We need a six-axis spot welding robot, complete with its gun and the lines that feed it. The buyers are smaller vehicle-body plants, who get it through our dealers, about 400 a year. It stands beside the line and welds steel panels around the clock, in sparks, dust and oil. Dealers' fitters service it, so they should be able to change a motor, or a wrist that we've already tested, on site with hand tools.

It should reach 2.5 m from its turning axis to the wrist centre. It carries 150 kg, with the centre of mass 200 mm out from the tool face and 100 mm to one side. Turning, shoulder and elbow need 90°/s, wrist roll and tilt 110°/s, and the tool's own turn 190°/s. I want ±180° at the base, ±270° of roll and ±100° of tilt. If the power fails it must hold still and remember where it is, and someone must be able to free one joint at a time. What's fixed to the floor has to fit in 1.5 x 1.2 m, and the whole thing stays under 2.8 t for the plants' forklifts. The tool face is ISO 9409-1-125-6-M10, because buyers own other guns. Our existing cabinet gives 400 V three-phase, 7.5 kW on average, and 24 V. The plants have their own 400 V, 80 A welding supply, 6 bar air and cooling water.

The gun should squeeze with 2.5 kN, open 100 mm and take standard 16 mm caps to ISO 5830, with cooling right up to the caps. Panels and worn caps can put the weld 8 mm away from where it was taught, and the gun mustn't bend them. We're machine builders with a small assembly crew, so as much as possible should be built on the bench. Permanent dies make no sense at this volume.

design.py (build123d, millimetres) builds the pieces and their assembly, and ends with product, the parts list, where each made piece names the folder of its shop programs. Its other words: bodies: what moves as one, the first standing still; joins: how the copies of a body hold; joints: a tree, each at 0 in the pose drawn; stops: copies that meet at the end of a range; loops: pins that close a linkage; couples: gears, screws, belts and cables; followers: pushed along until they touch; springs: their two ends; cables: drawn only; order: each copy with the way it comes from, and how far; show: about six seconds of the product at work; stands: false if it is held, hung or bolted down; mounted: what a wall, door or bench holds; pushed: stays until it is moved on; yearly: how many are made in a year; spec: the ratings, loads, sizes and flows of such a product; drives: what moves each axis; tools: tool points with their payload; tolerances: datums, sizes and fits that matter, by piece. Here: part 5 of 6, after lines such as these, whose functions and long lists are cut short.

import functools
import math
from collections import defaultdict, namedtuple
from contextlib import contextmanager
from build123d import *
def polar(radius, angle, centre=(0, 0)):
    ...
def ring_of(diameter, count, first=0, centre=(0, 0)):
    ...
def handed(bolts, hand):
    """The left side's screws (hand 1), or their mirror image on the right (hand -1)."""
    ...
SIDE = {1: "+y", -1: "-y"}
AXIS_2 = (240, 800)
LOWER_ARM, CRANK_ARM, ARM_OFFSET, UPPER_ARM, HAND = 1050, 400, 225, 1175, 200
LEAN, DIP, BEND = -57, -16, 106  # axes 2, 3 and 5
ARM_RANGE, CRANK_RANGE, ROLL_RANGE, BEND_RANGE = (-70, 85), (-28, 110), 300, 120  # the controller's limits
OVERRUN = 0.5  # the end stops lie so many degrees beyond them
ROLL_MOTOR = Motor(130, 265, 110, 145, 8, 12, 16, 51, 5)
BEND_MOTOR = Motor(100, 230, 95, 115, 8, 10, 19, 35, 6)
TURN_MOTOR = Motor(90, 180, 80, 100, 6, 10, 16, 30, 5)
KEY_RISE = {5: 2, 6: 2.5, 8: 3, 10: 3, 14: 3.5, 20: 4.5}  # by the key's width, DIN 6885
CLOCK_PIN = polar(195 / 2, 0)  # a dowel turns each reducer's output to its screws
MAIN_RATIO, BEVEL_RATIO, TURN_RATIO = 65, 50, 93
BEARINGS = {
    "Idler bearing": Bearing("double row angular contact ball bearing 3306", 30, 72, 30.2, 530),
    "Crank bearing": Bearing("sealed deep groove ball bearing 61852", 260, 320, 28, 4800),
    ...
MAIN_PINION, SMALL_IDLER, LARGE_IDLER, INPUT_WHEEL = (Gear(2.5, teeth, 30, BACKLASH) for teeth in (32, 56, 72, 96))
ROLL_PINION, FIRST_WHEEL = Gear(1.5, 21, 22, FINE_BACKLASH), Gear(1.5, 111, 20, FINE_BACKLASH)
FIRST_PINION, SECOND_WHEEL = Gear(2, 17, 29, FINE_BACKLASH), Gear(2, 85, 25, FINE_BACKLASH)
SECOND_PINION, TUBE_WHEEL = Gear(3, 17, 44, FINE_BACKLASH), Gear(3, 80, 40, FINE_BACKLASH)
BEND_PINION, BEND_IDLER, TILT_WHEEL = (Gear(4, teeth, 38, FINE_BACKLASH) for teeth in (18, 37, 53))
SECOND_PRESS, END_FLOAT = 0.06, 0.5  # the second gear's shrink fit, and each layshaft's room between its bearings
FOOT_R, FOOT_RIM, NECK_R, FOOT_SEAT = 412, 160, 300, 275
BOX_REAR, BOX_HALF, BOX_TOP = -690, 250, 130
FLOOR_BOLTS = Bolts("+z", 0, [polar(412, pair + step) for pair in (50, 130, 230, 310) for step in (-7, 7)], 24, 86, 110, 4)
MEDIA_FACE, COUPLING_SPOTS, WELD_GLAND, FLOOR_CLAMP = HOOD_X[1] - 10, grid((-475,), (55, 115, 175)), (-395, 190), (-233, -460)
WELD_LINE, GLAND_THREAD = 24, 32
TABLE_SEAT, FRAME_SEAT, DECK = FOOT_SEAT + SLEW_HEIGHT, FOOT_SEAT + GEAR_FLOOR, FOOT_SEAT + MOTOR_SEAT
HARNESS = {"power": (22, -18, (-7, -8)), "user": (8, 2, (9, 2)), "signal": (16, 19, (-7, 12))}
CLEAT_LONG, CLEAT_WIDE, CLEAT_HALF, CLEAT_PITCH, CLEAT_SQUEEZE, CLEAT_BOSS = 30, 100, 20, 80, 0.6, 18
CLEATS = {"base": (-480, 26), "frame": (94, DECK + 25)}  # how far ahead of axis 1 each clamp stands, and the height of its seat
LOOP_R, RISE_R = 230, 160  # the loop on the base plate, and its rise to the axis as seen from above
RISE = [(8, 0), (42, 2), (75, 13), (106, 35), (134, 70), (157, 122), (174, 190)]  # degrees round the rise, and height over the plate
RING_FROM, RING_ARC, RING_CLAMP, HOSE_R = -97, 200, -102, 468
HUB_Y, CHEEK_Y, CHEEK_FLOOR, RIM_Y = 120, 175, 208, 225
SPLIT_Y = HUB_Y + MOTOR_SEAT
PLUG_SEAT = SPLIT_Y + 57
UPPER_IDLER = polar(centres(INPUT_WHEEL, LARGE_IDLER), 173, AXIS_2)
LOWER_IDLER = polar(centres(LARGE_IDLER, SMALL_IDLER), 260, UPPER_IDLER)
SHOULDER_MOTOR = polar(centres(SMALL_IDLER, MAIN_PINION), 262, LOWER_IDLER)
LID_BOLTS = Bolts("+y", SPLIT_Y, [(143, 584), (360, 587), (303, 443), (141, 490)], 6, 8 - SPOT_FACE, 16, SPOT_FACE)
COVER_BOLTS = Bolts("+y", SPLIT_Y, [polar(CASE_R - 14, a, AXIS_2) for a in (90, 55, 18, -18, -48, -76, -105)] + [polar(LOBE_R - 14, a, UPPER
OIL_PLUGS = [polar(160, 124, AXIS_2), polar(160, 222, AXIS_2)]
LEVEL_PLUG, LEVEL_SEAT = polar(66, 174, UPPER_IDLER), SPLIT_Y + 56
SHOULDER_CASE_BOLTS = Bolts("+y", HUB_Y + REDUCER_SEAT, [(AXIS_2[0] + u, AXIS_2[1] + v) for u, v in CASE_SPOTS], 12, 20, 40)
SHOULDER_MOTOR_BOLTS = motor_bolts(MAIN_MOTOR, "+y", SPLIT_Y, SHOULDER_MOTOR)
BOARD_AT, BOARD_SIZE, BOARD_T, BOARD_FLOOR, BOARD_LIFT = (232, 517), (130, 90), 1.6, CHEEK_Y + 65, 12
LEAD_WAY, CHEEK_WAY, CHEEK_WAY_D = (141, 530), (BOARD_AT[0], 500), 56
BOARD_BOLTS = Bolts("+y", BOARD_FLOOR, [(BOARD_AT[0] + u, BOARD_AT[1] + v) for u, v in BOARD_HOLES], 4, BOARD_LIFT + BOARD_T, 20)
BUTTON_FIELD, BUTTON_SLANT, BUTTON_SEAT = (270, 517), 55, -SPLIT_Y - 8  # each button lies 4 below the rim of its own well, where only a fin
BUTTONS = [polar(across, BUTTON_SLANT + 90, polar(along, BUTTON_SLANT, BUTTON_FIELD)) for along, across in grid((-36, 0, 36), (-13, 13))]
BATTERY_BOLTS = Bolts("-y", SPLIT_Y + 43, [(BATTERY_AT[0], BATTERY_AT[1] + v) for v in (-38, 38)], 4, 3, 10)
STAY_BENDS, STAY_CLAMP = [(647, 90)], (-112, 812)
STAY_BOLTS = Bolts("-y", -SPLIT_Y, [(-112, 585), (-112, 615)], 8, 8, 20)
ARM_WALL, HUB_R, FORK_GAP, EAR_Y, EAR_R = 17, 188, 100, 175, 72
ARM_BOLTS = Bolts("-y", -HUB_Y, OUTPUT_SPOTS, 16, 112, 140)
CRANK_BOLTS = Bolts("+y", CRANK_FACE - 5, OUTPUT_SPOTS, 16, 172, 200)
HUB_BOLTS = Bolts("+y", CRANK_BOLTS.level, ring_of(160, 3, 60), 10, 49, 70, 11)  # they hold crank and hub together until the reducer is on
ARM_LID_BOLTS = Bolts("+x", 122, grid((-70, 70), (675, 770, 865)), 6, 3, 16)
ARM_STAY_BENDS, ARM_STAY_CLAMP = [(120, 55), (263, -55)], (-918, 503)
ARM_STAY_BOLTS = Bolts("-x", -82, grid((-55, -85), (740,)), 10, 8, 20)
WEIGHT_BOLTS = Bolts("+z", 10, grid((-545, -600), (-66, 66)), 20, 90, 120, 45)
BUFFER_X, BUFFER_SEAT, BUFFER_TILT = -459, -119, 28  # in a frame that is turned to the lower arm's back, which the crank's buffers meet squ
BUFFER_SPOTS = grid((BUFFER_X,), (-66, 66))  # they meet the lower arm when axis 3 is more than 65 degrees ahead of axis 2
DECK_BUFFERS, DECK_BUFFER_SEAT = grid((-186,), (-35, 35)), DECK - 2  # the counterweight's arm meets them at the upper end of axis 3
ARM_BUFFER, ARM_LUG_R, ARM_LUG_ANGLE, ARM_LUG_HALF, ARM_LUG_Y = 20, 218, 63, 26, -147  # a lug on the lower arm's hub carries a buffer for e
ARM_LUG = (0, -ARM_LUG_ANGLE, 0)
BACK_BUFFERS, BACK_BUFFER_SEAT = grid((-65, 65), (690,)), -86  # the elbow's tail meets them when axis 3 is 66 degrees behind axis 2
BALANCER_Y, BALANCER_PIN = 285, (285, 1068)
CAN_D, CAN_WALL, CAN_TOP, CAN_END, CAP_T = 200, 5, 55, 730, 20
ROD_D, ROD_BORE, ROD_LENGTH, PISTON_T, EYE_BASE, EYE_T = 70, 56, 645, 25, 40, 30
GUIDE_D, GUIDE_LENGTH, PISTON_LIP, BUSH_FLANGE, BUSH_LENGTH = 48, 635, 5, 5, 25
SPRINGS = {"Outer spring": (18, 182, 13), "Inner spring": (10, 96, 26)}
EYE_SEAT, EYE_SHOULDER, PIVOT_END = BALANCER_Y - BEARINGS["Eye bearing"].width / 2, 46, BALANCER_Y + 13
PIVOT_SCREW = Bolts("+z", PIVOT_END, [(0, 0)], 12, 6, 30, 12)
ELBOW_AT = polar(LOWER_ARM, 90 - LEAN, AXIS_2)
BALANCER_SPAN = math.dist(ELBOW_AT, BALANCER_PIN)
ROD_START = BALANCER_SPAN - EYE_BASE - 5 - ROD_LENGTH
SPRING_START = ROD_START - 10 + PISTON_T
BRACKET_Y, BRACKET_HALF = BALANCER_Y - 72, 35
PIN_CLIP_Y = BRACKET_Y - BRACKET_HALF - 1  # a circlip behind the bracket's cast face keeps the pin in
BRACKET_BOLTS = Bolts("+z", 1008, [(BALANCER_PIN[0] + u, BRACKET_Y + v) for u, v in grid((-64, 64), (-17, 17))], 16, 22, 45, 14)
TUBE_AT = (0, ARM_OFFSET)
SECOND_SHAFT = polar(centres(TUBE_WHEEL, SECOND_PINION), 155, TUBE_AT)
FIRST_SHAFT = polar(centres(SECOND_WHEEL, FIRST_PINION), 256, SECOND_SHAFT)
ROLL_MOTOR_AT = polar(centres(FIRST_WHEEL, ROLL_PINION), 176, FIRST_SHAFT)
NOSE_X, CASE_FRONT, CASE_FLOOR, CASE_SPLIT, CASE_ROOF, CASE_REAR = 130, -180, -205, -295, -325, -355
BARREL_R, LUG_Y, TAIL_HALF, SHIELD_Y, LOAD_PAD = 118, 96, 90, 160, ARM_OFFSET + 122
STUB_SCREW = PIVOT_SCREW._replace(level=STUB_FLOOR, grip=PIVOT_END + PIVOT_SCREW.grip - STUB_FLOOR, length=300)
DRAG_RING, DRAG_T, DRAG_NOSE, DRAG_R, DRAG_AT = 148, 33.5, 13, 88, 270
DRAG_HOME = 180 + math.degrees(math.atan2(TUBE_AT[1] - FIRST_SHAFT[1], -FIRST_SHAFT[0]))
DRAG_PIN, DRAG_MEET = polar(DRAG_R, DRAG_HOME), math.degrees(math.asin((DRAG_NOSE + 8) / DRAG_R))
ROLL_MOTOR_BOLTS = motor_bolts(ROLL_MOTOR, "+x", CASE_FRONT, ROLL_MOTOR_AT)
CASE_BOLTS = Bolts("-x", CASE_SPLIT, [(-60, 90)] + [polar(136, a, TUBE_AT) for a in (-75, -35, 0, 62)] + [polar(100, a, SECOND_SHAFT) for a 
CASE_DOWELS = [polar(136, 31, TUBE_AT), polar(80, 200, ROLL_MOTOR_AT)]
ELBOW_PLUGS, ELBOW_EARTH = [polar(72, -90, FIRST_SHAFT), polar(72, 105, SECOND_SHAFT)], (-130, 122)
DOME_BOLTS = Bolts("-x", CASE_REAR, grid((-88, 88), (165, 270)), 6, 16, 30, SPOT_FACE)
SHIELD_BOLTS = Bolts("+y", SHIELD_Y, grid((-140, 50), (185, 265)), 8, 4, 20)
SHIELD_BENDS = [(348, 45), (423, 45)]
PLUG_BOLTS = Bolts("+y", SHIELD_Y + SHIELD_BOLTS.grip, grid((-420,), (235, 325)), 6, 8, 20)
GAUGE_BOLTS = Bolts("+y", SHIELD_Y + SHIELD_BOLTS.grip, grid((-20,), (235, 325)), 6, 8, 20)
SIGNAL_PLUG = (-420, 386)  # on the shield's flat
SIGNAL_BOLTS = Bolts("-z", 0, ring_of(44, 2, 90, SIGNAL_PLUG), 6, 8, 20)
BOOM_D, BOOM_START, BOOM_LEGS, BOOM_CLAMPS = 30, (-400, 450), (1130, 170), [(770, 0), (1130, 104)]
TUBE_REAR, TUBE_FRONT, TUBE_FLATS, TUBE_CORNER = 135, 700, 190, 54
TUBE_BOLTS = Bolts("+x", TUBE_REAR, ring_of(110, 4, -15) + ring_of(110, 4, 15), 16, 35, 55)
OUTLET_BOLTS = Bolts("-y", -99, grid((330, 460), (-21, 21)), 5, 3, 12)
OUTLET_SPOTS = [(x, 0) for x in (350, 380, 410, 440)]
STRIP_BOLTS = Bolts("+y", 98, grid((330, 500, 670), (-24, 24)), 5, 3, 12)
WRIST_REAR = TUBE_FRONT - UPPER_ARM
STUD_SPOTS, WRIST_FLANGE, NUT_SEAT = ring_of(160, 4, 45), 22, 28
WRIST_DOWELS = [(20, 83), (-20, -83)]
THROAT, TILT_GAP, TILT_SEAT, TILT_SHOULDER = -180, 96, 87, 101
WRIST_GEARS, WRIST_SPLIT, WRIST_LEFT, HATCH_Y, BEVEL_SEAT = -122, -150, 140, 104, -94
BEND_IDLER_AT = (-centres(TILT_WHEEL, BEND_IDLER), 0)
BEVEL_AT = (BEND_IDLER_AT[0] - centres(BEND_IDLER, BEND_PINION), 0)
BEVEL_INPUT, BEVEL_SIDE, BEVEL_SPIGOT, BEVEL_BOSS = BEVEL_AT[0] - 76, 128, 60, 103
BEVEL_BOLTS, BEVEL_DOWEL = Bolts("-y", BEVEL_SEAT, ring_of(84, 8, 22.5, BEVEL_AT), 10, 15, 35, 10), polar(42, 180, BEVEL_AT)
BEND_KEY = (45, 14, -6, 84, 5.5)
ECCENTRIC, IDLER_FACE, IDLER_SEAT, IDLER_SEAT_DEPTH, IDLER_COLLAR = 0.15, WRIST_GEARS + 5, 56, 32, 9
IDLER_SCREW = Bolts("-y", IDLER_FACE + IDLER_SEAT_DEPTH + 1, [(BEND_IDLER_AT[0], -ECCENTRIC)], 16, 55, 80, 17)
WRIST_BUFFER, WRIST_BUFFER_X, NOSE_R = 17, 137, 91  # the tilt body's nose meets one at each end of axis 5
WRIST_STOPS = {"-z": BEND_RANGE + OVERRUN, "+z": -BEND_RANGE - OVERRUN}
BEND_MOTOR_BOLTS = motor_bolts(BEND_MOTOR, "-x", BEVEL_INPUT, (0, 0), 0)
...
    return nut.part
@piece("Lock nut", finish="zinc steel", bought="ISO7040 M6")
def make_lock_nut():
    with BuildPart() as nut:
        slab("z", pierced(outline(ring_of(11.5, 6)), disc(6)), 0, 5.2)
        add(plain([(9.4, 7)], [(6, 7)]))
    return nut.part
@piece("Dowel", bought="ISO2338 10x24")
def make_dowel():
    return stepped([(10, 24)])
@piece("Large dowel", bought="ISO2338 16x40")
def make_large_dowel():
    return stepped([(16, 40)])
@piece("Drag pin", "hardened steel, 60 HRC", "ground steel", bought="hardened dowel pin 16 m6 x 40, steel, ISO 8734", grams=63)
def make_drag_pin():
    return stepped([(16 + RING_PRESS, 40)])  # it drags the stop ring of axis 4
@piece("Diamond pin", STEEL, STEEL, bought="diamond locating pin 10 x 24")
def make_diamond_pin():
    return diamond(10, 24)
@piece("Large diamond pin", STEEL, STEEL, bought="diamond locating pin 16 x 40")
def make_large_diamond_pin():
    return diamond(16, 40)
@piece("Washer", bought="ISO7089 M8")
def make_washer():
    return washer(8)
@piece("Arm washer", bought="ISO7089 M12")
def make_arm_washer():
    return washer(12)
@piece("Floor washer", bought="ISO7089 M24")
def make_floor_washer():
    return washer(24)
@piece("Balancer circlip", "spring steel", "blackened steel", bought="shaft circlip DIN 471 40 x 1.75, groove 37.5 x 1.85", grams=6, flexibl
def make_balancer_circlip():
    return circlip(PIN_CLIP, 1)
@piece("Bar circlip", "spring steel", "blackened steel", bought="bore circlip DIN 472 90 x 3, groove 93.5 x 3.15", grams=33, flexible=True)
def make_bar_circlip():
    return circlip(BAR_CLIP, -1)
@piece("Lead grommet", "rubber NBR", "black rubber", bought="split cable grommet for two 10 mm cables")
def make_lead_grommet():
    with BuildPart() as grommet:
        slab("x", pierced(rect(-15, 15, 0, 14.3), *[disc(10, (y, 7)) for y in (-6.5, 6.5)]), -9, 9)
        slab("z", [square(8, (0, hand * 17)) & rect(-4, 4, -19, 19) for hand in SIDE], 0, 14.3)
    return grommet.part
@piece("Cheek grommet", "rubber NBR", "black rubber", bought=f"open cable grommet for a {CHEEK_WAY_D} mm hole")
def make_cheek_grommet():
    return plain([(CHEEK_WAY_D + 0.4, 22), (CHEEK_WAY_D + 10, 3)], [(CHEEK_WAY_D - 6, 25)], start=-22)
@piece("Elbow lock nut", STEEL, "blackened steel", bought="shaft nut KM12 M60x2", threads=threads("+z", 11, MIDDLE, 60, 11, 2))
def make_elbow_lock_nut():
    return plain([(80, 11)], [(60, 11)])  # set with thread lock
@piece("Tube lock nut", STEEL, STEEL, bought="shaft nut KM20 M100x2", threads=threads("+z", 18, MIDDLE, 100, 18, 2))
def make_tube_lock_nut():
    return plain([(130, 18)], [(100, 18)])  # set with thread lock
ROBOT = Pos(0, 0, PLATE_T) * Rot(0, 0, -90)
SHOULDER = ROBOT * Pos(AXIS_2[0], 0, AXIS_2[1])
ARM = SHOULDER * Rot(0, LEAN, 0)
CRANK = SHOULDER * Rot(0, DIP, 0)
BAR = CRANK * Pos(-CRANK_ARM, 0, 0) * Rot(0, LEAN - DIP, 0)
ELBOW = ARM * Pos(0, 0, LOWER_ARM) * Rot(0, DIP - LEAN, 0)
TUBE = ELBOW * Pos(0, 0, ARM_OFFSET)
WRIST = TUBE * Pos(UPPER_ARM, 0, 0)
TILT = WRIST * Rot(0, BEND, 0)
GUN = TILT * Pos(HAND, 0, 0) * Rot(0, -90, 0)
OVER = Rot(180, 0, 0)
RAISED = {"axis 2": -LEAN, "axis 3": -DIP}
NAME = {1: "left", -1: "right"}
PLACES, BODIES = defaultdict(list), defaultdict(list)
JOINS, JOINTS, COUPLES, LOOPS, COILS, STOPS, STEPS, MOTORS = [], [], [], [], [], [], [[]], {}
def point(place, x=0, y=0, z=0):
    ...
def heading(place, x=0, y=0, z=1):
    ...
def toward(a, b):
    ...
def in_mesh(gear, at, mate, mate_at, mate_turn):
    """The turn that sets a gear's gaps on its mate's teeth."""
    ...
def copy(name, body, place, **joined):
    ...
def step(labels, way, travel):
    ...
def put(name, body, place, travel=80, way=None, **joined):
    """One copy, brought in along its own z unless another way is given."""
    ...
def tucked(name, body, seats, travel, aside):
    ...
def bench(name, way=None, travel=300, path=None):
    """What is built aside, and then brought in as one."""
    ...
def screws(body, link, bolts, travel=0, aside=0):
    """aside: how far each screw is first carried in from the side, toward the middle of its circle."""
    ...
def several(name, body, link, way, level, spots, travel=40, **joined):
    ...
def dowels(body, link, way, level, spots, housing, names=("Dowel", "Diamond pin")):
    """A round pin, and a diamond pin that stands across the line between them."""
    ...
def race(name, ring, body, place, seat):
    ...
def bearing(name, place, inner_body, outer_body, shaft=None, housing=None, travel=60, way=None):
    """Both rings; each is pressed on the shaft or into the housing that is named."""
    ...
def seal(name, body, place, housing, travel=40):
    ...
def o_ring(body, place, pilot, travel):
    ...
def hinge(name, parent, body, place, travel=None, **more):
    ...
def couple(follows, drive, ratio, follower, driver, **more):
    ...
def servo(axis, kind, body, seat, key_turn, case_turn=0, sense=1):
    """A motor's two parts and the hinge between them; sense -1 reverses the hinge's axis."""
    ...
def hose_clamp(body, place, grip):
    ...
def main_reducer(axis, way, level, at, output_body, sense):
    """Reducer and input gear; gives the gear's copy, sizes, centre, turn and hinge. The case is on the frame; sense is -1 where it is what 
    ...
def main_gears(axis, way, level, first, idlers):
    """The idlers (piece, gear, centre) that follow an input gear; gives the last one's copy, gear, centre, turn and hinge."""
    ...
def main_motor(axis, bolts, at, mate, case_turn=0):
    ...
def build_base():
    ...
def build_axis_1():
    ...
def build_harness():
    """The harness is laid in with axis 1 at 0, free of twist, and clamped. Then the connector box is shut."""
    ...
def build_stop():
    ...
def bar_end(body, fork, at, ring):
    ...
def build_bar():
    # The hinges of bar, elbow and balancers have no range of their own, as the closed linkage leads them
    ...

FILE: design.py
def build_shoulder():
    # Each range needs the other axis to follow: the parallelogram lets axes 2 and 3 differ by 65 degrees, and the controller keeps them so
    ends, top = [ARM_RANGE[0] - OVERRUN - LEAN, ARM_RANGE[1] + OVERRUN - LEAN], CRANK_RANGE[0] - OVERRUN - DIP
    hinge("axis 2", "frame", "lower arm", SHOULDER * on("+y", -HUB_Y - 65), ends, after={"axis 5": -BEND, "axis 3": -5 - DIP})
    hinge("axis 3", "frame", "crank", SHOULDER * on("+y", HUB_Y + 65), [top, CRANK_RANGE[1] - DIP], after={"axis 2": 37 - LEAN, "axis 5": -100 - BEND})
    STOPS.append({"joint": "axis 3", "at": top, "between": ["Crank-1", several("Crank buffer", "frame", ROBOT, "+z", DECK_BUFFER_SEAT, DECK_BUFFERS)[0]]})
    with bench("lower arm", [0, 0, 1], 500):
        arm = put("Lower arm", "lower arm", ARM)
        crank = put("Crank", "crank", CRANK, 400, heading(ARM, -1, 0, 0))
        several("Diamond pin", "crank", CRANK, "+y", CRANK_BOLTS.level - 12, [CLOCK_PIN], 80, press=crank)  # relieved toward the hub's spigot, so that it only clocks the hub
        with bench("crank hub", heading(ARM, 0, 1, 0), 80):  # a sleeve on the bearing's outer ring pushes it home
            hub = put("Crank hub", "crank", CRANK * on("+y", CRANK_BOLTS.level))
            bearing("Crank bearing", ARM * on("+y", HUB_Y - 38), "crank", "lower arm", hub, arm, way=heading(ARM, 0, -1, 0))
        screws("crank", CRANK, HUB_BOLTS)
        several("Dowel", "crank", CRANK, "+y", HUB_Y - 12, [CLOCK_PIN], press=hub)
        several("Dowel", "lower arm", ARM, "-y", 12 - HUB_Y, [CLOCK_PIN], press=arm)
        several("Arm buffer", "lower arm", ARM, "-x", BACK_BUFFER_SEAT, BACK_BUFFERS, 20)
        for way, end in zip(("+z", "-z"), ends):
            buffer, = several("Arm buffer", "lower arm", ARM * Rot(*ARM_LUG), way, sign(way) * ARM_LUG_HALF, [(ARM_LUG_R, ARM_LUG_Y)], 20)
            STOPS.append({"joint": "axis 2", "at": end, "between": [buffer, "Frame-1"]})
        several("Crank buffer", "crank", CRANK * Rot(0, BUFFER_TILT, 0), "+z", BUFFER_SEAT, BUFFER_SPOTS, 22)
        build_bar()
        put("Lower arm lid", "lower arm", ARM * on("+x", ARM_LID_BOLTS.level))
        screws("lower arm", ARM, ARM_LID_BOLTS)
        stay = ARM * on("-x", ARM_STAY_BOLTS.level, turn=-90)
        put("Arm hose stay", "lower arm", stay)
        screws("lower arm", ARM, ARM_STAY_BOLTS)
        hose_clamp("lower arm", stay * beyond(ARM_STAY_BOLTS.grip, ARM_STAY_BENDS) * Pos(*ARM_STAY_CLAMP) * OVER, ARM_STAY_BOLTS.grip)
    for axis, hand, body, link, bolts in (("axis 2", -1, "lower arm", ARM, ARM_BOLTS), ("axis 3", 1, "crank", CRANK, CRANK_BOLTS)):
        first = main_reducer(axis, SIDE[hand], hand * HUB_Y, AXIS_2, body, 1)
        screws("frame", ROBOT, handed(SHOULDER_CASE_BOLTS, hand))
        screws(body, link, bolts)
        last = main_gears(axis, SIDE[hand], hand * HUB_Y, first, [("Large idler gear", LARGE_IDLER, UPPER_IDLER), ("Small idler gear", SMALL_IDLER, LOWER_IDLER)])
        put(f"{NAME[hand].title()} gear cover", "frame", ROBOT, way=heading(ROBOT, 0, hand, 0))
        screws("frame", ROBOT, handed(COVER_BOLTS, hand))
        several("Oil plug", "frame", ROBOT, SIDE[hand], hand * PLUG_SEAT, OIL_PLUGS)
        several("Taper plug", "frame", ROBOT, SIDE[hand], hand * LEVEL_SEAT, [LEVEL_PLUG])
        main_motor(axis, handed(SHOULDER_MOTOR_BOLTS, hand), SHOULDER_MOTOR, last)


def build_boards():
    PIECES["Board spacer"] = {"bought": f"nylon spacer sleeve 4.3 x 8 x {BOARD_LIFT}", "material": "PA6", "finish": "white plastic"}
    for hand, board, cover in ((1, "Measurement board", "Board cover"), (-1, "Brake board", "Button cover")):
        several("Board spacer", "frame", ROBOT, SIDE[hand], hand * BOARD_FLOOR, BOARD_BOLTS.spots, 80)
        put(board, "frame", ROBOT * on(SIDE[hand], hand * (BOARD_FLOOR + BOARD_LIFT), BOARD_AT))
        screws("frame", ROBOT, handed(BOARD_BOLTS, hand))
        put("Lead grommet", "frame", ROBOT * on(SIDE[hand], hand * SPLIT_Y, LEAD_WAY), 30)
        with bench(cover.lower(), heading(ROBOT, 0, hand, 0), 80):
            put(cover, "frame", ROBOT)
            if hand > 0:
                put("Backup battery", "frame", ROBOT, way=heading(ROBOT, 0, -1, 0))
                screws("frame", ROBOT, BATTERY_BOLTS)
            else:
                several("Brake release button", "frame", ROBOT, "-y", BUTTON_SEAT, BUTTONS)
        screws("frame", ROBOT, handed(LID_BOLTS, hand))


def key(body, place, seat, shaft):
    diameter, width, start, end, depth = seat
    name = f"Key {width}x{end - start}"
    PIECES[name] = {"bought": f"parallel key DIN6885 A {width} x {depth + KEY_RISE[width]:g} x {end - start}", "material": "steel"}
    put(name, body, place * on("+x", diameter / 2 - depth, (0, start)), 12, press=shaft)


def build_upper_arm():
    def place(x, at=TUBE_AT, turn=0):
        return ELBOW * on("+x", x, at, turn)

    def layshaft_ring(ring, body, end, at, seat):
        """The rings are pressed separately, and slide together; the inner one's rib lies toward the gears."""
        mouth = ELBOW * on(end, CASE_FLOOR if end == "+x" else CASE_ROOF - END_FLOAT * (ring == "outer"), at)
        step([race("Layshaft bearing", ring, body, mouth, seat)], heading(mouth, z=1 if ring == "inner" else -1), 120)
    back = heading(ELBOW, -1, 0, 0)
    second = in_mesh(SECOND_PINION, SECOND_SHAFT, TUBE_WHEEL, TUBE_AT, 0)
    first = in_mesh(FIRST_PINION, FIRST_SHAFT, SECOND_WHEEL, SECOND_SHAFT, second)
    turn = in_mesh(ROLL_PINION, ROLL_MOTOR_AT, FIRST_WHEEL, FIRST_SHAFT, first)
    hinge("elbow", "lower arm", "elbow housing", ELBOW * on("+y", 0))
    hinge("axis 4", "elbow housing", "arm tube", place(0), [-ROLL_RANGE - OVERRUN, ROLL_RANGE + OVERRUN], after=RAISED)
    with bench("upper arm", heading(ELBOW, -0.5, 0, 1), 400):
        housing = put("Elbow housing", "elbow housing", ELBOW)
        several("Earth stud", "elbow housing", ELBOW, "+y", TAIL_HALF, [ELBOW_EARTH])
        ring = bearing("Front tube bearing", place(NOSE_X - 52), "arm tube", "elbow housing", housing=housing)
        seal("Front tube seal", "elbow housing", place(NOSE_X - 17), housing)
        with bench("arm tube", heading(place(0)), 520):
            shaft = put("Tube shaft", "arm tube", place(0), press=ring)
            arm = put("Arm tube", "arm tube", TUBE, way=heading(place(0)))
            screws("arm tube", TUBE, TUBE_BOLTS, TUBE_FRONT - TUBE_REAR + 50)
            several("Wrist stud", "arm tube", TUBE, "+x", TUBE_FRONT + 40, STUD_SPOTS)
            dowels("arm tube", TUBE, "+x", TUBE_FRONT - 12, WRIST_DOWELS, arm)
            put("Outlet plate", "arm tube", TUBE * on("-y", OUTLET_BOLTS.level))
            screws("arm tube", TUBE, OUTLET_BOLTS)
            several("Arm outlet socket", "arm tube", TUBE, "-y", OUTLET_BOLTS.level - 3, OUTLET_SPOTS)
            put("Tube lid", "arm tube", TUBE * on("+y", STRIP_BOLTS.level))
            screws("arm tube", TUBE, STRIP_BOLTS)
        bearing("Rear tube bearing", place(CASE_FLOOR), "arm tube", "elbow housing", shaft, housing, 200, back)
        for body, at in (("second layshaft", SECOND_SHAFT), ("first layshaft", FIRST_SHAFT)):
            layshaft_ring("outer", "elbow housing", "+x", at, housing)
            hinge(body, "elbow housing", body, place(CASE_FLOOR, at))
        with bench("first layshaft", back, 160):
            small = put("First layshaft", "first layshaft", place(0, FIRST_SHAFT, first))
            key("first layshaft", place(0, FIRST_SHAFT, first), FIRST_KEY, small)
            first_gear = put("First gear", "first layshaft", place(-230, FIRST_SHAFT, first), press=small)
            layshaft_ring("inner", "first layshaft", "+x", FIRST_SHAFT, small)
        key("arm tube", place(0), TUBE_KEY, shaft)
        drag = put("Drag ring", "drag ring", place(CASE_FLOOR - DRAG_T - 0.8, turn=DRAG_AT), 170, back)
        with bench("tube gear", back, 170):
            tube_gear = put("Tube gear", "arm tube", place(-280), press=shaft)
            drag_pin, = several("Drag pin", "arm tube", place(-280), "+z", TUBE_WHEEL.width - 31, [DRAG_PIN], press=tube_gear)
        put("Tube lock nut", "arm tube", place(-294), 100, back)
        with bench("second layshaft", back, 160):
            large = put("Second layshaft", "second layshaft", place(0, SECOND_SHAFT, second))
            key("second layshaft", place(0, SECOND_SHAFT, second), SECOND_KEY, large)
            second_gear = put("Second gear", "second layshaft", place(-320, SECOND_SHAFT, second), way=back, press=large)
            for end in ("+x", "-x"):
                layshaft_ring("inner", "second layshaft", end, SECOND_SHAFT, large)
        layshaft_ring("inner", "first layshaft", "-x", FIRST_SHAFT, small)  # the second gear has to pass first, so this ring is heated to 100 C and slipped on
        dowels("elbow housing", ELBOW, "-x", CASE_SPLIT + 12, CASE_DOWELS, housing)
        with bench("elbow gear cover", back, 180):
            cover = put("Elbow gear cover", "elbow housing", ELBOW)
            for at in (SECOND_SHAFT, FIRST_SHAFT):
                layshaft_ring("outer", "elbow housing", "-x", at, cover)
        screws("elbow housing", ELBOW, CASE_BOLTS)
        several("Taper plug", "elbow housing", ELBOW, "-x", CASE_REAR, ELBOW_PLUGS)
        seal("Rear tube seal", "elbow housing", ELBOW * on("-x", CASE_REAR + 14, TUBE_AT), cover)
        put("Cable dome", "elbow housing", ELBOW, 120, back)
        screws("elbow housing", ELBOW, DOME_BOLTS, 150)
        with bench("axis 4 motor", heading(place(0)), 80):
            spindle = servo("axis 4", "Axis 4 motor", "elbow housing", lambda angle: place(CASE_FRONT, ROLL_MOTOR_AT, angle), turn)
            o_ring("elbow housing", place(CASE_FRONT - 5, ROLL_MOTOR_AT), ROLL_MOTOR.pilot, 60)
            pinion = put("Axis 4 pinion", "axis 4 rotor", place(CASE_FRONT - ROLL_MOTOR.reach, ROLL_MOTOR_AT, turn), way=back, press=spindle)
        screws("elbow housing", ELBOW, ROLL_MOTOR_BOLTS)
    drag_ends = [DRAG_HOME + DRAG_MEET - DRAG_AT, DRAG_HOME + 360 - DRAG_MEET - DRAG_AT]
    hinge("drag ring", "arm tube", "drag ring", place(CASE_FLOOR - DRAG_T / 2), drag_ends, holds_by="load")  # only its pin and the lugs move it
    STOPS.extend({"joint": "drag ring", "at": end, "between": [drag, drag_pin]} for end in drag_ends)
    couple("second layshaft", "axis 4", -TUBE_WHEEL.teeth / SECOND_PINION.teeth, large, tube_gear)
    couple("first layshaft", "second layshaft", -SECOND_WHEEL.teeth / FIRST_PINION.teeth, small, second_gear)
    couple("axis 4 rotor", "first layshaft", -FIRST_WHEEL.teeth / ROLL_PINION.teeth, pinion, first_gear)
    for way in SIDE.values():
        axle = ELBOW * on(way, 0)
        seal("Elbow seal", "lower arm", axle * Pos(0, 0, EAR_Y - 64), "Lower arm-1", 80)
        stub = put("Stub shaft", "elbow housing", axle, 180, press=housing)
        bearing("Elbow bearing", axle * Pos(0, 0, EAR_Y - 50), "elbow housing", "lower arm", stub, "Lower arm-1", 190)
        put("Grease shield", "elbow housing", axle * Pos(0, 0, EAR_Y - 16), 150)
        put("Elbow lock nut", "elbow housing", axle * Pos(0, 0, EAR_Y - 15), 150)
        put("Elbow bearing cover", "lower arm", axle * Pos(0, 0, EAR_Y), 150, press="Lower arm-1")


def build_linkage():
    LOOPS.append({"between": ["parallel bar", "elbow housing"], "at": point(BAR, z=LOWER_ARM), "axis": heading(BAR, 0, 1, 0)})
    bar_end("elbow housing", "Elbow housing-1", (0, LOWER_ARM), "Bar bearing inner ring-2")
    STEPS[-1].append({"put": [copy("Counterweight", "crank", CRANK)], "path": [heading(CRANK, z=8), heading(CRANK, -250, 0, 0)]})
    screws("crank", CRANK, WEIGHT_BOLTS)

def build_balancer(hand):
    can, rod, out = f"{NAME[hand]} balancer", f"{NAME[hand]} balancer rod", heading(ROBOT, 0, hand, 0)
    top = ROBOT * Pos(ELBOW_AT[0], hand * BALANCER_Y, ELBOW_AT[1]) * Rot(0, 90 - toward(ELBOW_AT, BALANCER_PIN), 0)
    up, axle = heading(top, z=-1), ROBOT * on(SIDE[hand], 0, BALANCER_PIN)

    def at(z):
        return top * Pos(0, 0, z)

    def across(z, width=BEARINGS["Eye bearing"].width):
        return top * on(SIDE[-hand], hand * width / 2, (0, z), 90)
    with bench(f"{can} bracket", [0, 0, 1], 80):
        bracket = put("Balancer bracket", "frame", ROBOT * Pos(BALANCER_PIN[0], hand * BRACKET_Y, BALANCER_PIN[1]) * Rot(0, 0, 90 - 90 * hand))
        put("Balancer pin", "frame", axle, 100, press=bracket)
        put("Balancer circlip", "frame", axle * Pos(0, 0, PIN_CLIP_Y) * OVER, 20)
    screws("frame", ROBOT, handed(BRACKET_BOLTS, hand))
    with bench(can, out, 60):  # fillet welds; the springs go in at their free length, and a press holds them down while the top cap is welded
        shell = put("Balancer tube", can, at(CAN_TOP + CAP_T / 2))
        cap = put("Balancer rod cap", can, at(CAN_END - CAP_T), weld=shell)
        put("Rod guide ring", can, at(CAN_END - CAP_T), 700, up, snap=cap)
        for name in SPRINGS:
            COILS.append({"copy": put(name, can, at(SPRING_START), 700, up), "from": [rod, point(at(SPRING_START))], "to": [can, point(at(CAN_END - CAP_T))]})
        with bench(rod, up, 900):
            lid = put("Balancer top cap", can, at(CAN_TOP), weld=shell)
            ear = put("Balancer ear", can, across(0, EYE_T), way=up, weld=lid)
            guide = put("Guide tube", can, at(CAN_TOP + CAP_T), weld=lid)
            piston = put("Balancer piston", rod, at(ROD_START - 10), 480)
            put("Piston bush", rod, at(ROD_START - BUSH_FLANGE), 480)
            put("Guide bush", can, at(CAN_TOP + CAP_T + GUIDE_LENGTH - 40), solder=guide)  # brazed with a torch
            stem = put("Balancer rod", rod, at(ROD_START), 480, weld=piston)
            plug = put("Rod plug", rod, at(ROD_START + ROD_LENGTH), weld=stem)
        rod_eye = put("Rod eye", rod, across(BALANCER_SPAN, EYE_T), way=heading(top), weld=plug)
        bearing("Eye bearing", across(0), "elbow housing", can, housing=ear)
        bearing("Eye bearing", across(BALANCER_SPAN), "frame", rod, housing=rod_eye)
    for body, pivot, screw in (("elbow housing", ELBOW * on(SIDE[hand], 0), STUB_SCREW), ("frame", axle, PIVOT_SCREW)):
        put("Pivot cap", body, pivot * Pos(0, 0, PIVOT_END + 1))
        screws(body, pivot, screw)
    shortest = LOWER_ARM - math.dist(AXIS_2, BALANCER_PIN)
    longest = math.dist(polar(LOWER_ARM, 90 - ARM_RANGE[0] + OVERRUN, AXIS_2), BALANCER_PIN)
    hinge(can, "elbow housing", can, top * on("+y", 0))
    JOINTS.append({"name": rod, "type": "slide", "on": can, "moves": rod, "at": point(at(CAN_END - 10)), "axis": heading(top), "range": [round(shortest - BALANCER_SPAN - 1), round(longest - BALANCER_SPAN + 1)]})
    LOOPS.append({"between": [rod, "frame"], "at": point(at(BALANCER_SPAN)), "axis": out})


def build_wrist():
    def right(y, at=(0, 0), turn=0):
        return WRIST * on("-y", y, at, turn)
    idler_turn = in_mesh(BEND_IDLER, BEND_IDLER_AT, TILT_WHEEL, (0, 0), -BEND)
    pinion_turn = in_mesh(BEND_PINION, BEVEL_AT, BEND_IDLER, BEND_IDLER_AT, idler_turn)
    nose, left = TILT * on("+x", 0), heading(WRIST, 0, 1, 0)
    hinge("axis 5", "arm tube", "tilt body", WRIST * on("+y", 0), sorted(end - BEND for end in WRIST_STOPS.values()), after=RAISED)
    hinge("axis 6", "tilt body", "gun", nose * Pos(0, 0, TILT_NOSE), [-300, 300], after=RAISED)
    hinge("wrist idler", "arm tube", "wrist idler", WRIST * on("+y", WRIST_GEARS - 15, BEND_IDLER_AT))
    hinge("wrist pinion", "arm tube", "wrist pinion", WRIST * on("+y", -55, BEVEL_AT))
    with bench("wrist", heading(WRIST, 1, 0, 0), 160):
        fork = put("Wrist fork", "arm tube", WRIST)
        for way, end in WRIST_STOPS.items():
            buffer = put("Wrist buffer", "arm tube", WRIST * Rot(0, end, 0) * on(way, sign(way) * (NOSE_R + WRIST_BUFFER), (WRIST_BUFFER_X, 0)) * OVER, 20)
            STOPS.append({"joint": "axis 5", "at": end - BEND, "between": ["Tilt body-1", buffer]})
        several("Diamond pin", "arm tube", WRIST, "+y", BEVEL_SEAT - 12, [BEVEL_DOWEL], 260, press=fork)
        bevel = [copy("Bevel gearbox case", "arm tube", WRIST), copy("Bevel gearbox output", "wrist pinion", right(45, BEVEL_AT, pinion_turn)), copy("Bevel gearbox input", "axis 5 rotor", WRIST * on("+x", BEVEL_INPUT + 12))]
        step(bevel, left, 300)
        screws("arm tube", WRIST, BEVEL_BOLTS)
        servo("axis 5", "Axis 5 motor", "arm tube", lambda angle: WRIST * on("-x", BEVEL_INPUT, turn=angle), 0, 45)
        screws("arm tube", WRIST, BEND_MOTOR_BOLTS)
        for turn in (45, 225):
            tail = WRIST * on("-x", BEVEL_INPUT - BEND_MOTOR.length, turn=turn)
            put("Lead coupling", "arm tube", tail, 30)
            screws("arm tube", tail, COUPLING_SCREW)
        with bench("wrist pinion", heading(right(0)), 180):
            pinion = put("Axis 5 pinion", "wrist pinion", right(0, BEVEL_AT, pinion_turn), press=bevel[1])
            key("wrist pinion", right(0, BEVEL_AT, pinion_turn), BEND_KEY, pinion)
        with bench("tilt body", heading(WRIST, 1, 0, 0), 320):
            tilt = put("Tilt body", "tilt body", TILT)
            with bench("axis 6 drive", heading(nose), 260):
                turning = [copy("Axis 6 reducer case", "tilt body", nose), copy("Axis 6 reducer output", "gun", nose), copy("Axis 6 reducer input", "axis 6 rotor", nose * Pos(0, 0, TURN_MOTOR_X + 12))]
                step(turning, heading(nose), 10)
                servo("axis 6", "Axis 6 motor", "tilt body", lambda angle: TILT * on("-x", TURN_MOTOR_X, turn=angle), 0, sense=-1)
                screws("tilt body", TILT, TURN_MOTOR_BOLTS)
            screws("tilt body", TILT, TURN_CASE_BOLTS)
            put("Tool flange", "gun", nose)
            screws("gun", TILT, FLANGE_BOLTS)
            put("Tilt cap", "tilt body", TILT, way=heading(nose, z=-1))
            screws("tilt body", TILT, TILT_CAP_BOLTS)
        with bench("trunnion", left, 80):  # the fork is warmed to take the outer rings of both tilt bearings
            trunnion = put("Trunnion", "tilt body", TILT * on("+y", TILT_SEAT))
            put("Tilt shim", "tilt body", TILT * on("+y", TILT_SHOULDER + BEARINGS["Tilt bearing"].width), way=heading(right(0)))
            bearing("Tilt bearing", WRIST * on("+y", TILT_SHOULDER), "tilt body", "arm tube", trunnion, fork, way=heading(right(0)))
        screws("tilt body", TILT, TRUNNION_BOLTS)
        several("Large dowel", "tilt body", TILT, "-y", 20 - TILT_SEAT, [TILT_DOWEL], 100, press=tilt)
        with bench("tilt gear", heading(right(0)), 80):
            wheel = put("Tilt gear", "tilt body", TILT * on("-y", -TILT_SEAT))
            bearing("Tilt bearing", right(-TILT_SHOULDER), "tilt body", "arm tube", wheel, fork, way=left)
        screws("tilt body", TILT, TILT_WHEEL_BOLTS)
        with bench("wrist idler", heading(right(0)), 90):
            middle = put("Wrist idler gear", "wrist idler", right(WRIST_GEARS, BEND_IDLER_AT, idler_turn))
            ring = bearing("Wrist idler bearing", right(IDLER_FACE - IDLER_COLLAR, BEND_IDLER_AT), "arm tube", "wrist idler", housing=middle, way=left)
            put("Wrist idler pin", "arm tube", right(IDLER_FACE, IDLER_SCREW.spots[0]), way=left, press=ring)
        screws("arm tube", WRIST, IDLER_SCREW)
        for name, bolts in (("Wrist gear cover", WRIST_COVER_BOLTS), ("Wrist side cover", WRIST_CAP_BOLTS), ("Wrist hatch", HATCH_BOLTS)):
            put(name, "arm tube", WRIST, way=heading(WRIST * on(bolts.way, 0)))
            screws("arm tube", WRIST, bolts)
    tucked("Wrist nut", "arm tube", [WRIST * on("+x", WRIST_REAR + WRIST_FLANGE, at) for at in STUD_SPOTS], 20, 90)
    couple("wrist idler", "axis 5", -TILT_WHEEL.teeth / BEND_IDLER.teeth, middle, wheel)
    couple("wrist pinion", "wrist idler", -BEND_IDLER.teeth / BEND_PINION.teeth, pinion, middle)
    couple("axis 5 rotor", "wrist pinion", BEVEL_RATIO, bevel[2], bevel[1], unit=True)
    couple("axis 6 rotor", "axis 6", -TURN_RATIO, turning[2], turning[1], unit=True)


def build_gun():
    def at(z, x=0, y=0):
        return GUN * Pos(x, y, z)

    def connect(body, half, ports, lug, turn):
        for hand, port in ports.items():
            put("Water fitting", body, GUN * on(SIDE[hand], hand * half, port), 20)
        seat = GUN * on("-x", lug[0], (0, lug[1]), turn)
        put("Shunt lug", body, seat, 20)
        screws(body, seat, LUG_BOLTS)
    down, outside = heading(GUN, z=-1), GUARD_BOLTS.level
    several("Dowel", "gun", GUN, "-z", 12, [TOOL_PIN[::-1]], press="Tool flange-1")
    with bench("adapter", down, 30):  # fillet welds
        flange = put("Adapter flange", "gun", GUN)
        neck = put("Adapter tube", "gun", at(ADAPTER_END), way=down, weld=flange)
        put("Adapter plate", "gun", at(GUN_TOP), way=down, weld=neck)
    screws("gun", GUN, TOOL_BOLTS, aside=100)
    with bench("gun", heading(GUN, 1, 0, 0), 450):
        body = put("Gun body", "gun slide", at(BODY_BOTTOM))
        put("Gun guide bush", "gun slide", at(BODY_BOTTOM, *GUIDE_AT), way=down, press=body)
        several("Equaliser shaft", "gun slide", GUN, "+z", BODY_TOP - SHAFT_SEAT, FLOAT_SHAFTS, 60, press=body)
        several("Insulating sleeve", "gun slide", GUN, "+z", sleeve_seat(), JAW_BOLTS.spots, 80)
        put("Insulating plate", "gun slide", at(BODY_BOTTOM - INSULATOR_T), way=down)
        jaw = put("Fixed electrode arm", "gun slide", GUN * on("-y", 0, (JAW_X, BODY_BOTTOM - INSULATOR_T), -90), way=down)
        several("Arm washer", "gun slide", GUN, "+z", sleeve_seat() + SLEEVE_FLANGE, JAW_BOLTS.spots)
        screws("gun slide", GUN, JAW_BOLTS)
        connect("gun slide", JAW_HALF, JAW_PORTS, JAW_LUG, -90)
        with bench("equaliser", heading(GUN), 140):
            block = put("Equaliser block", "gun", at(BLOCK_BOTTOM))
            for way, level in (("+z", BLOCK_TOP - 25 - FLOAT), ("-z", BLOCK_BOTTOM + 25)):
                several("Equaliser bush", "gun", GUN, way, level, FLOAT_SHAFTS, 50, press=block)
        MOTORS["equaliser"] = [copy("Equaliser cylinder", "gun", GUN), copy("Equaliser piston rod", "gun slide", at(0, *FLOAT_AT))]
        step(MOTORS["equaliser"], heading(GUN), 170)
        screws("gun", GUN, FLOAT_BOLTS)
        MOTORS["electrode"] = [copy("Gun cylinder", "gun slide", GUN), copy("Gun piston rod", "electrode", at(0, GUN_X))]
        step(MOTORS["electrode"], heading(GUN), 200)
        screws("gun slide", GUN, CYLINDER_BOLTS)
        with bench("moving electrode", path=[heading(GUN, z=-50), heading(GUN, 150, 0, 0)]):  # the piston rod is screwed into it, not pushed
            holder = put("Electrode holder", "electrode", at(HOLDER_BOTTOM))
            shank = put("Electrode shank", "electrode", at(WELD_Z + TIP_GAP + CAP_LENGTH, GUN_X), way=down, press=holder)
            moving = put("Electrode cap", "electrode", at(WELD_Z + TIP_GAP + CAP_LENGTH, GUN_X) * OVER, press=shank)
            head = put("Crosshead", "electrode", at(HOLDER_TOP))
            several("Washer", "electrode", GUN, "+z", HOLDER_TOP + HOLDER_BOLTS.grip - WASHER_T, HOLDER_BOLTS.spots)
            screws("electrode", GUN, HOLDER_BOLTS)
            connect("electrode", HOLDER_HALF, HOLDER_PORTS, HOLDER_LUG, 0)
        put("Gun guide rod", "electrode", at(CROSSHEAD_TOP, *GUIDE_AT), 220)
        with bench("fixed electrode", heading(GUN, 1, 0, 0), 160):
            horn = put("Electrode horn", "gun slide", GUN * on("-y", 0, (HORN_X, HORN_Z)), press=jaw)
            fixed = put("Electrode cap", "gun slide", at(WELD_Z - CAP_LENGTH, GUN_X), press=horn)
        screws("gun slide", GUN, HORN_SCREW)
        with bench("right gun plate", heading(GUN, 0, -1, 0), 60):
            put("Gun side plate", "gun", GUN * on("-y", -GUN_HALF))
            put("Gun post", "gun", GUN * on("-y", outside, GUN_CLAMPS[0]))
            hose_clamp("gun", GUN * on("-y", outside - 40, GUN_CLAMPS[0], 90), GUN_PLATE + 40)
            hose_clamp("gun", GUN * on("-y", outside, GUN_CLAMPS[1], 90), GUN_PLATE)
        screws("gun", GUN, handed(BLOCK_BOLTS, -1))
        put("Welding transformer", "gun", GUN, way=heading(GUN, -1, 0, 0), travel=200)
        screws("gun", GUN, handed(TRANSFORMER_BOLTS, -1))
        put("Gun side plate", "gun", GUN * on("-y", -outside), way=heading(GUN, 0, 1, 0))
        screws("gun", GUN, BLOCK_BOLTS)
        screws("gun", GUN, TRANSFORMER_BOLTS)
        put("Gun top plate", "gun", at(GUN_EAVES))
        screws("gun", GUN, ROOF_BOLTS)
        several("Gun post", "gun", GUN, "-y", outside, GUARD_BOLTS.spots)
        put("Gun guard plate", "gun", GUN * on("-y", outside - 40))
        screws("gun", GUN, GUARD_BOLTS)
        put("Gun valve", "gun", GUN, way=heading(GUN, 0, 1, 0))
        screws("gun", GUN, VALVE_BOLTS)
    screws("gun", GUN, ADAPTER_BOLTS)
    JOINTS.append({"name": "equaliser", "type": "slide", "on": "gun", "moves": "gun slide", "at": point(at(BLOCK_BOTTOM + 12, *FLOAT_SHAFTS[0])), "axis": heading(GUN), "range": [0, FLOAT]})
    STOPS.extend({"joint": "equaliser", "at": end, "between": MOTORS["equaliser"][::-1]} for end in (0, FLOAT))
    JOINTS.append({"name": "electrode", "type": "slide", "on": "gun slide", "moves": "electrode", "at": point(at(BODY_TOP + 30, GUN_X)), "axis": down, "range": [GUN_OPEN, TIP_GAP]})
    STOPS.extend([{"joint": "electrode", "at": TIP_GAP, "between": [moving, fixed]}, {"joint": "electrode", "at": GUN_OPEN, "between": MOTORS["electrode"][::-1]}])


SHIELD = ELBOW * on("-y", SHIELD_Y + SHIELD_BOLTS.grip)
SHIELD_SLOPE = SHIELD * beyond(SHIELD_BOLTS.grip, SHIELD_BENDS[:1])
BOOM = SHIELD * beyond(SHIELD_BOLTS.grip, SHIELD_BENDS) * Pos(*BOOM_START, -BOOM_D / 2)


def build_dress_pack():
    stay = ROBOT * on("-y", -SPLIT_Y)
    put("Frame hose stay", "frame", stay)
    screws("frame", ROBOT, STAY_BOLTS)
    hose_clamp("frame", stay * beyond(STAY_BOLTS.grip, STAY_BENDS) * Pos(*STAY_CLAMP) * OVER, STAY_BOLTS.grip)
    with bench("elbow shield", heading(ELBOW), 340):
        shield = put("Elbow shield", "elbow housing", SHIELD)
        put("Hose boom", "elbow housing", BOOM, way=heading(ELBOW), weld=shield)
        for at, turn in zip(BOOM_CLAMPS, (5, 50)):
            hose_clamp("elbow housing", BOOM * on("-z", -BOOM_D / 2, at, turn), BOOM_D)
        for name, bolts in (("Weld power plug", PLUG_BOLTS), ("Air regulator", GAUGE_BOLTS)):
            put(name, "elbow housing", ELBOW, way=heading(ELBOW, 0, 1, 0))
            screws("elbow housing", ELBOW, bolts)
            several("Lock nut", "elbow housing", ELBOW, "-y", SHIELD_Y, bolts.spots, 15)
        put("Signal plug", "elbow housing", SHIELD_SLOPE, way=heading(SHIELD_SLOPE, z=-1))
        screws("elbow housing", SHIELD_SLOPE, SIGNAL_BOLTS)
        several("Lock nut", "elbow housing", SHIELD_SLOPE, "+z", SHIELD_BOLTS.grip, SIGNAL_BOLTS.spots, 15)
    screws("elbow housing", ELBOW, SHIELD_BOLTS)


build_base()
build_axis_1()
build_harness()
build_stop()
build_shoulder()
build_boards()
build_upper_arm()
build_linkage()
build_balancer(1)
build_balancer(-1)
build_wrist()
build_dress_pack()
build_gun()


# ---------------------------------------------------------------- cables and hoses
LINKS = {"base": ROBOT, "frame": ROBOT, "lower arm": ARM, "elbow housing": ELBOW, "arm tube": TUBE, "tilt body": TILT, "gun": GUN, "gun slide": GUN, "electrode": GUN}
GREEN, RED, BLUE, BROWN, DARK, LEAD, EARTH = "#4f8a45 rubber", "#a8322e rubber", "#3f7f9f rubber", "#8a6a60 rubber", "black rubber", "#d9581f rubber", "green plastic"


def run(body, *points):
    return [[body, point(LINKS[body], *at)] for at in points]


def clamped(number, sense=1, y=0, z=0):
    """Two points that lead a line straight through that hose clamp."""
    place = PLACES["Hose clamp"][number - 1]
    body = next(name for name, copies in BODIES.items() if f"Hose clamp-{number}" in copies)
    return [[body, point(place, sense * x, y, CLAMP_RISE + z), heading(place, sense, 0, 0)] for x in (-25, 25)]


def cable(diameter, finish, *runs):
    stations = [station for part in runs for station in part]
    ways = [(Vector(b[1]) - Vector(a[1])).normalized() for a, b in zip(stations, stations[1:])]
    through = [[*station, list((before + after).normalized())][:3] for station, before, after in zip(stations, ways[:1] + ways, ways + ways[-1:])]
    return {"d": diameter, "finish": finish, "through": through}


def dress_pack():
    """Welding current, water and air, from the media box to the gun."""
    floor, ring, arm, stay, boom, boom_end, gun_top, gun_low = range(1, 9)
    lines = [
        cable(HOSE_D, "#777c82 plastic", run("base", (-380, -445, 58)), clamped(floor), run("base", *[(*polar(TRAY_R, a), 38) for a in (-88, -72, -57, -43, -25, -8, 10)], (*polar(HOSE_R, 25), 85), (*polar(HOSE_R, 31), 200)),
              run("frame", (*polar(HOSE_R, 25), 312), *[(*polar(HOSE_R - 4, a), 356) for a in (10, -10, -30, -50, -70, -86)]), clamped(ring),
              run("frame", (-235, -450, 388), (-335, -466, 480), (-330, -480, 595), (-245, -477, 680)), clamped(stay), run("frame", (80, -465, 750), (160, -450, 890), (100, -440, 1050)),
              run("lower arm", (90, -440, 445), (-125, -440, 630), (-165, -440, 725)), clamped(arm, -1), run("lower arm", (-155, -445, 1010))),
        cable(HOSE_D, "#2c2d2f plastic", clamped(boom), run("elbow housing", (570, 62, 490)), clamped(boom_end), run("arm tube", (885, -270, 245), (945, -465, 140), (950, -525, 10)),
              run("gun", (-150, -460, 50), (-60, -335, -15), (-5, -215, -90)), clamped(gun_top)),
    ]
    for (y, z), finish, (u, v) in zip(COUPLING_SPOTS + [WELD_GLAND], (RED, GREEN, GREEN, DARK), ring_of(36, 4, 225)):
        diameter, start = (WELD_LINE, 0) if finish == DARK else (18, 46)
        lines.append(cable(diameter, finish, run("base", (MEDIA_FACE + start, y, z), (-490, y, z - 3), (-380, -445 + u, 60 + v))))
    for k, (finish, (u, v)) in enumerate(zip((GREEN, RED, GREEN), ring_of(36, 3))):
        low, out = 95 + 22 * k, 21 * k
        behind = run("lower arm", (u - 155, v - 445, 1010), (u - 140, v - 443, 1120))
        behind += run("elbow housing", (-330 - 2 * out, -410, 130 + out), (-530 - out, -250, 215 + out), (-630 - out, 0, 150 + out), (-510, 205, low), (-260, 200, low + 10))
        loop = run("elbow housing", (130 + out, 235, 400), (40, 262, 500 + out), (-50 - out, 275, 400), (10, 290 + out, 300), (150, 262 + out, 370), (255, 115 - u, 468 - v)) + clamped(boom, 1, u, -v)[:1]
        down = clamped(gun_top, -1, u, v)[1:] + run("gun", (35 + u, -175 - v, -360)) + clamped(gun_low, -1, u, v)
        down += run("gun", (-40, -120 - out, -625), (-170, -90 - out, -640), (-275, -50 - out, -520), (-285, -20 - out, -330 - out))
        if finish == GREEN:  # water, to the transformer and back
            lines += [cable(18, finish, behind, run("elbow housing", (-40, 215, low + 20), (110 + out, 235, 190)), loop), cable(18, finish, down, run("gun", (-215, 20 - out, -275 - out)))]
        else:  # air, through the regulator to the valve
            lines += [cable(18, finish, behind, run("elbow housing", (-145, 195, 190), (-100, 188, 270), (-47, 188, 280))),
                      cable(18, finish, run("elbow housing", (7, 188, 280), (70, 194, 278), (140, 225, 320)), loop),
                      cable(18, finish, down, run("gun", (-265, 50, -335), (-200, 135, -385), (-50, 178, -375), (5, 130, -370)))]
    lines[1]["through"][-2:] = clamped(gun_top, -1)
    signal = [["elbow housing", point(SHIELD_SLOPE * Pos(*SIGNAL_PLUG), x, 0, -25)] for x in (-95, -55, 65, 120)]
    spare_turn = [(x, 215 + 7 * k, z) for k, (x, z) in enumerate(polar(75, 90 - 90 * k, (-140, 230)) for k in range(5))]
    return lines + [
        cable(11, DARK, run("lower arm", (-155, -420, 1010), (-165, -418, 1130)), run("elbow housing", (-410, -395, 105), (-590, -190, 250), (-610, 60, 340)), signal[:2]),
        cable(11, "#8b8d88 plastic", signal[2:], run("elbow housing", (-215, 190, 345), *spare_turn, (60, 275, 215), (190, 215, 300), (250, 125, 425)), clamped(boom, 1, 0, -24)[:1]),
        cable(WELD_LINE, DARK, run("lower arm", (-155, -445, 1010), (-165, -442, 1130)), run("elbow housing", (-420, -390, 70), (-620, -200, 170), (-700, 50, 260), (-620, 200, 280), (-530, 210, 280))),
        cable(WELD_LINE, DARK, run("elbow housing", (-260, 210, 280), (-170, 222, 265), (-40, 262, 185), (110, 275, 170), (215, 200, 300), (250, 135, 440)), clamped(boom)[:1]),
        cable(WELD_LINE, DARK, clamped(gun_top, -1)[1:], run("gun", (-60, -200, -300), (-150, -180, -215), (-175, -110, -105), (-180, -20, -110), (-180, 0, -185))),
        cable(6, DARK, run("elbow housing", (0, SHIELD_Y + 20, 300), (70, SHIELD_Y + 20, 310), (180, 175, 380), (250, 120, 450)), clamped(boom, 1, 0, 24)[:1]),
        cable(14, BLUE, run("gun slide", (AIR_PORT_X + 24, 70, -257)), run("gun", (203, 110, -285), (165, 205, -400), (90, 200, -490), (30, 165, -440), (30, 130, -390))),
        cable(14, BLUE, run("gun slide", (AIR_PORT_X + 24, 70, -463)), run("gun", (190, 110, -452), (120, 180, -400), (60, 190, -355), (30, 130, -350))),
        cable(12, BLUE, run("gun", (20, 126, -450), (-25, 142, -430), (-90, 128, -320), (-190, 125, -230), (-250, 0, -200), (-200, -160, -250), (-70, -225, -330)), clamped(gun_top, 1, 0, 24)[:1]),
        cable(6, DARK, run("gun", (20, 116, -475), (0, 117, -520), (-110, 115, -450), (-175, 100, -260), (-178, 55, -215))),
        cable(6, DARK, run("gun", (33, 116, -450), (70, 102, -440), (95, 75, -425)), run("gun slide", (GUN_X, 46, -420))),
        cable(8, BLUE, run("gun", (30, 112, -315), (42, 108, -272), (56, 80, -250), (42, 50, -280), (30, 44, -349))),
        cable(6, DARK, run("gun", (10, 112, -315), (28, 112, -258), (48, 80, -230), (26, 48, -275), (18, 44, -349))),
        cable(28, "copper", run("gun", (-157, 35, -560), (-145, 50, -665), (-70, 55, -775)), run("electrode", (-10, 38, -812), (HOLDER_LUG[0] - 30, 0, HOLDER_LUG[1] - 34))),
        cable(28, "copper", run("gun", (-157, -35, -560), (-160, -35, -645)), run("gun slide", (JAW_LUG[0] - 30, -34, JAW_LUG[1]))),
    ]


def cooling():
    """From the transformer through both electrodes in turn. In each, a feed tube leads the water up to the cap, and it comes back round the tube."""
    def port(body, half, ports, hand):
        x, z = ports[hand]
        return run(body, (x, hand * (half + 38), z), (x, hand * (half + 5), z))
    rising = [(x, 0, z) for x, z in (polar(HORN_BEND, angle, (GUN_X - HORN_BEND, HORN_Z + HORN_BEND)) for angle in (-90, -45, 0))]
    return [
        cable(8, BROWN, run("gun", (-135, -53, -545), (-80, -75, -660), (10, -95, -755)), port("electrode", HOLDER_HALF, HOLDER_PORTS, -1)),
        cable(8, BROWN, port("electrode", HOLDER_HALF, HOLDER_PORTS, 1)[::-1], run("gun", (92, 108, -790), (58, 108, -840), (8, 50, -885), (-22, 22, -960), (-25, 70, -1035), (-12, 95, -1102)), port("gun slide", JAW_HALF, JAW_PORTS, 1)),
        cable(8, BROWN, run("gun", (-175, -53, -545), (-165, -72, -680), (-85, -45, -820), (-62, -32, -950), (-45, -50, -1090)), port("gun slide", JAW_HALF, JAW_PORTS, -1)),
        cable(FEED_TUBE, "white plastic", run("electrode", (GUN_X, 0, HOLDER_PORTS[-1][1] - 3), (GUN_X, 0, WELD_Z + TIP_GAP + CAP_LENGTH - FEED_NOSE))),
        cable(FEED_TUBE, "white plastic", run("gun slide", (JAW_PORTS[1][0] + 3, 0, HORN_Z), *rising, (GUN_X, 0, WELD_Z - CAP_LENGTH + FEED_NOSE))),
    ]


def aimed(body, *points, way=(1, 0, 0)):
    """A run on the base or the frame, whose points are passed in a given direction."""
    return [[*station, heading(ROBOT, *way)] for station in run(body, *points)]


def through_axis_1(name, socket):
    """From its socket to the clamp in the connector box, round the loop, and up the cable tube to the clamp on the deck."""
    diameter, y, (u, v) = HARNESS[name]
    start, lying = (BOX_REAR + 16, *socket), diameter / 2 + 0.5
    box, deck = ([(x + end, y, seat + CLEAT_HALF) for end in (-CLEAT_LONG / 2, CLEAT_LONG / 2)] for x, seat in CLEATS.values())
    inlet = aimed("base", start) + aimed("base", (Vector(start) + box[0]) / 2, way=(*polar(1, 2 * toward(start, box[0])), 0)) + aimed("base", *box)
    loop = [(-350, y - 18, 38), (-200, 1.1 * y - 95, lying + 10)] + [(*polar(LOOP_R - y, a, (2 * RISE_R - LOOP_R, 0)), lying) for a in range(-120, 0, 25)]
    rise = [(*polar(RISE_R - y + (y - v) * (a / 180) ** 6, a, (RISE_R, -u * (a / 180) ** 6)), lying + z) for a, z in RISE]
    face, _, level = deck[0]
    radius = face - u
    upward = run("frame", (*polar(math.hypot(u, v), toward((0, 0), (u, v)) - 45), TABLE_SEAT)) + aimed("frame", (u, v, level - radius), way=(0, 0, 1))
    bend = [(x, v + (y - v) * share, z) for angle, share in ((150, 0.25), (120, 0.75)) for x, z in [polar(radius, angle, (face, level - radius))]]
    return inlet + run("base", *loop, *rise, (v, -u, FOOT_SEAT)) + upward + run("frame", *bend) + aimed("frame", *deck)


def up_the_arm(v):
    """Through the lower arm, round the elbow and into the tube, v beside the middle of the way. Two loose turns in the arm give the 190 that the elbow draws."""
    turns = [(*polar(50 - v, 90 * k, (20, 0)), 400 + 42 * k) for k in range(9)]
    return [run("lower arm", (55, v - 32, 120), (55, v - 20, 240), *turns, (52, v, 880), (70, v, 950)),
            run("elbow housing", (135, v, 20), (105, v, 70), (0, v, 70), (-100 - v, 45, 70), (-120 - v, 110, 72)),
            run("elbow housing", (-200, 140, 85 + v), (-340, 150, 135 + v), (-385, 140, 205 + v), (-380, 95, 218 + v), (-415, 35, 222 + v), (-370, 0, 225 + v)), run("arm tube", (0, 0, v), (180, 0, v))]


def wrist_leads(hand, feed):
    """Power (hand -1) or resolver leads of motors 5 and 6. A loose turn in the tube takes the twist of axis 4, and lets the wrist be plugged before it is pushed home."""
    def behind(*points):
        return [["arm tube", point(WRIST * on("-x", BEVEL_INPUT - BEND_MOTOR.length, turn=45), hand * x, hand * y, z)] for x, y, z in points]
    (beside, back), diameter, v = TAIL_PLUG, 8 - hand, 5 * hand
    turn = run("arm tube", *[(240 + 55 * k, *polar(hand * 45, 130 + 80 * k)) for k in range(4)])
    tail = TURN_MOTOR_X - TURN_MOTOR.length - back
    fork = [(x, y, v) for x, y in ((700, 63), (770, 71), (810, 77), (860, 72), (945, 68), (974, 84), (982, 110), (1020, 132), (1095, 133), (1145, 142))]
    return [
        cable(13 - hand, DARK, *feed, turn, behind((0, 20, 110), (0, 58, 50), (0, 54, back + 5), (0, beside, back))),
        cable(diameter, LEAD, behind((0, 20, 110), (30, 48, 48), (36, 42, back + 4), (36, 22, back))),
        cable(diameter, LEAD, behind((36, -22, back), (38, -44, back - 3)), run("arm tube", (600, 2, hand * 64), (630, 38, hand * 50), (660, 58, hand * 14), *fork),
              run("tilt body", (0, 115, v), (0, 72, v), (0, 55, hand * 15), (-10, 43, hand * 35), (-38, 22, hand * 58), (-70, 4, hand * 61), (tail + 2, 0, hand * 49), (tail, 0, hand * beside))),
    ]
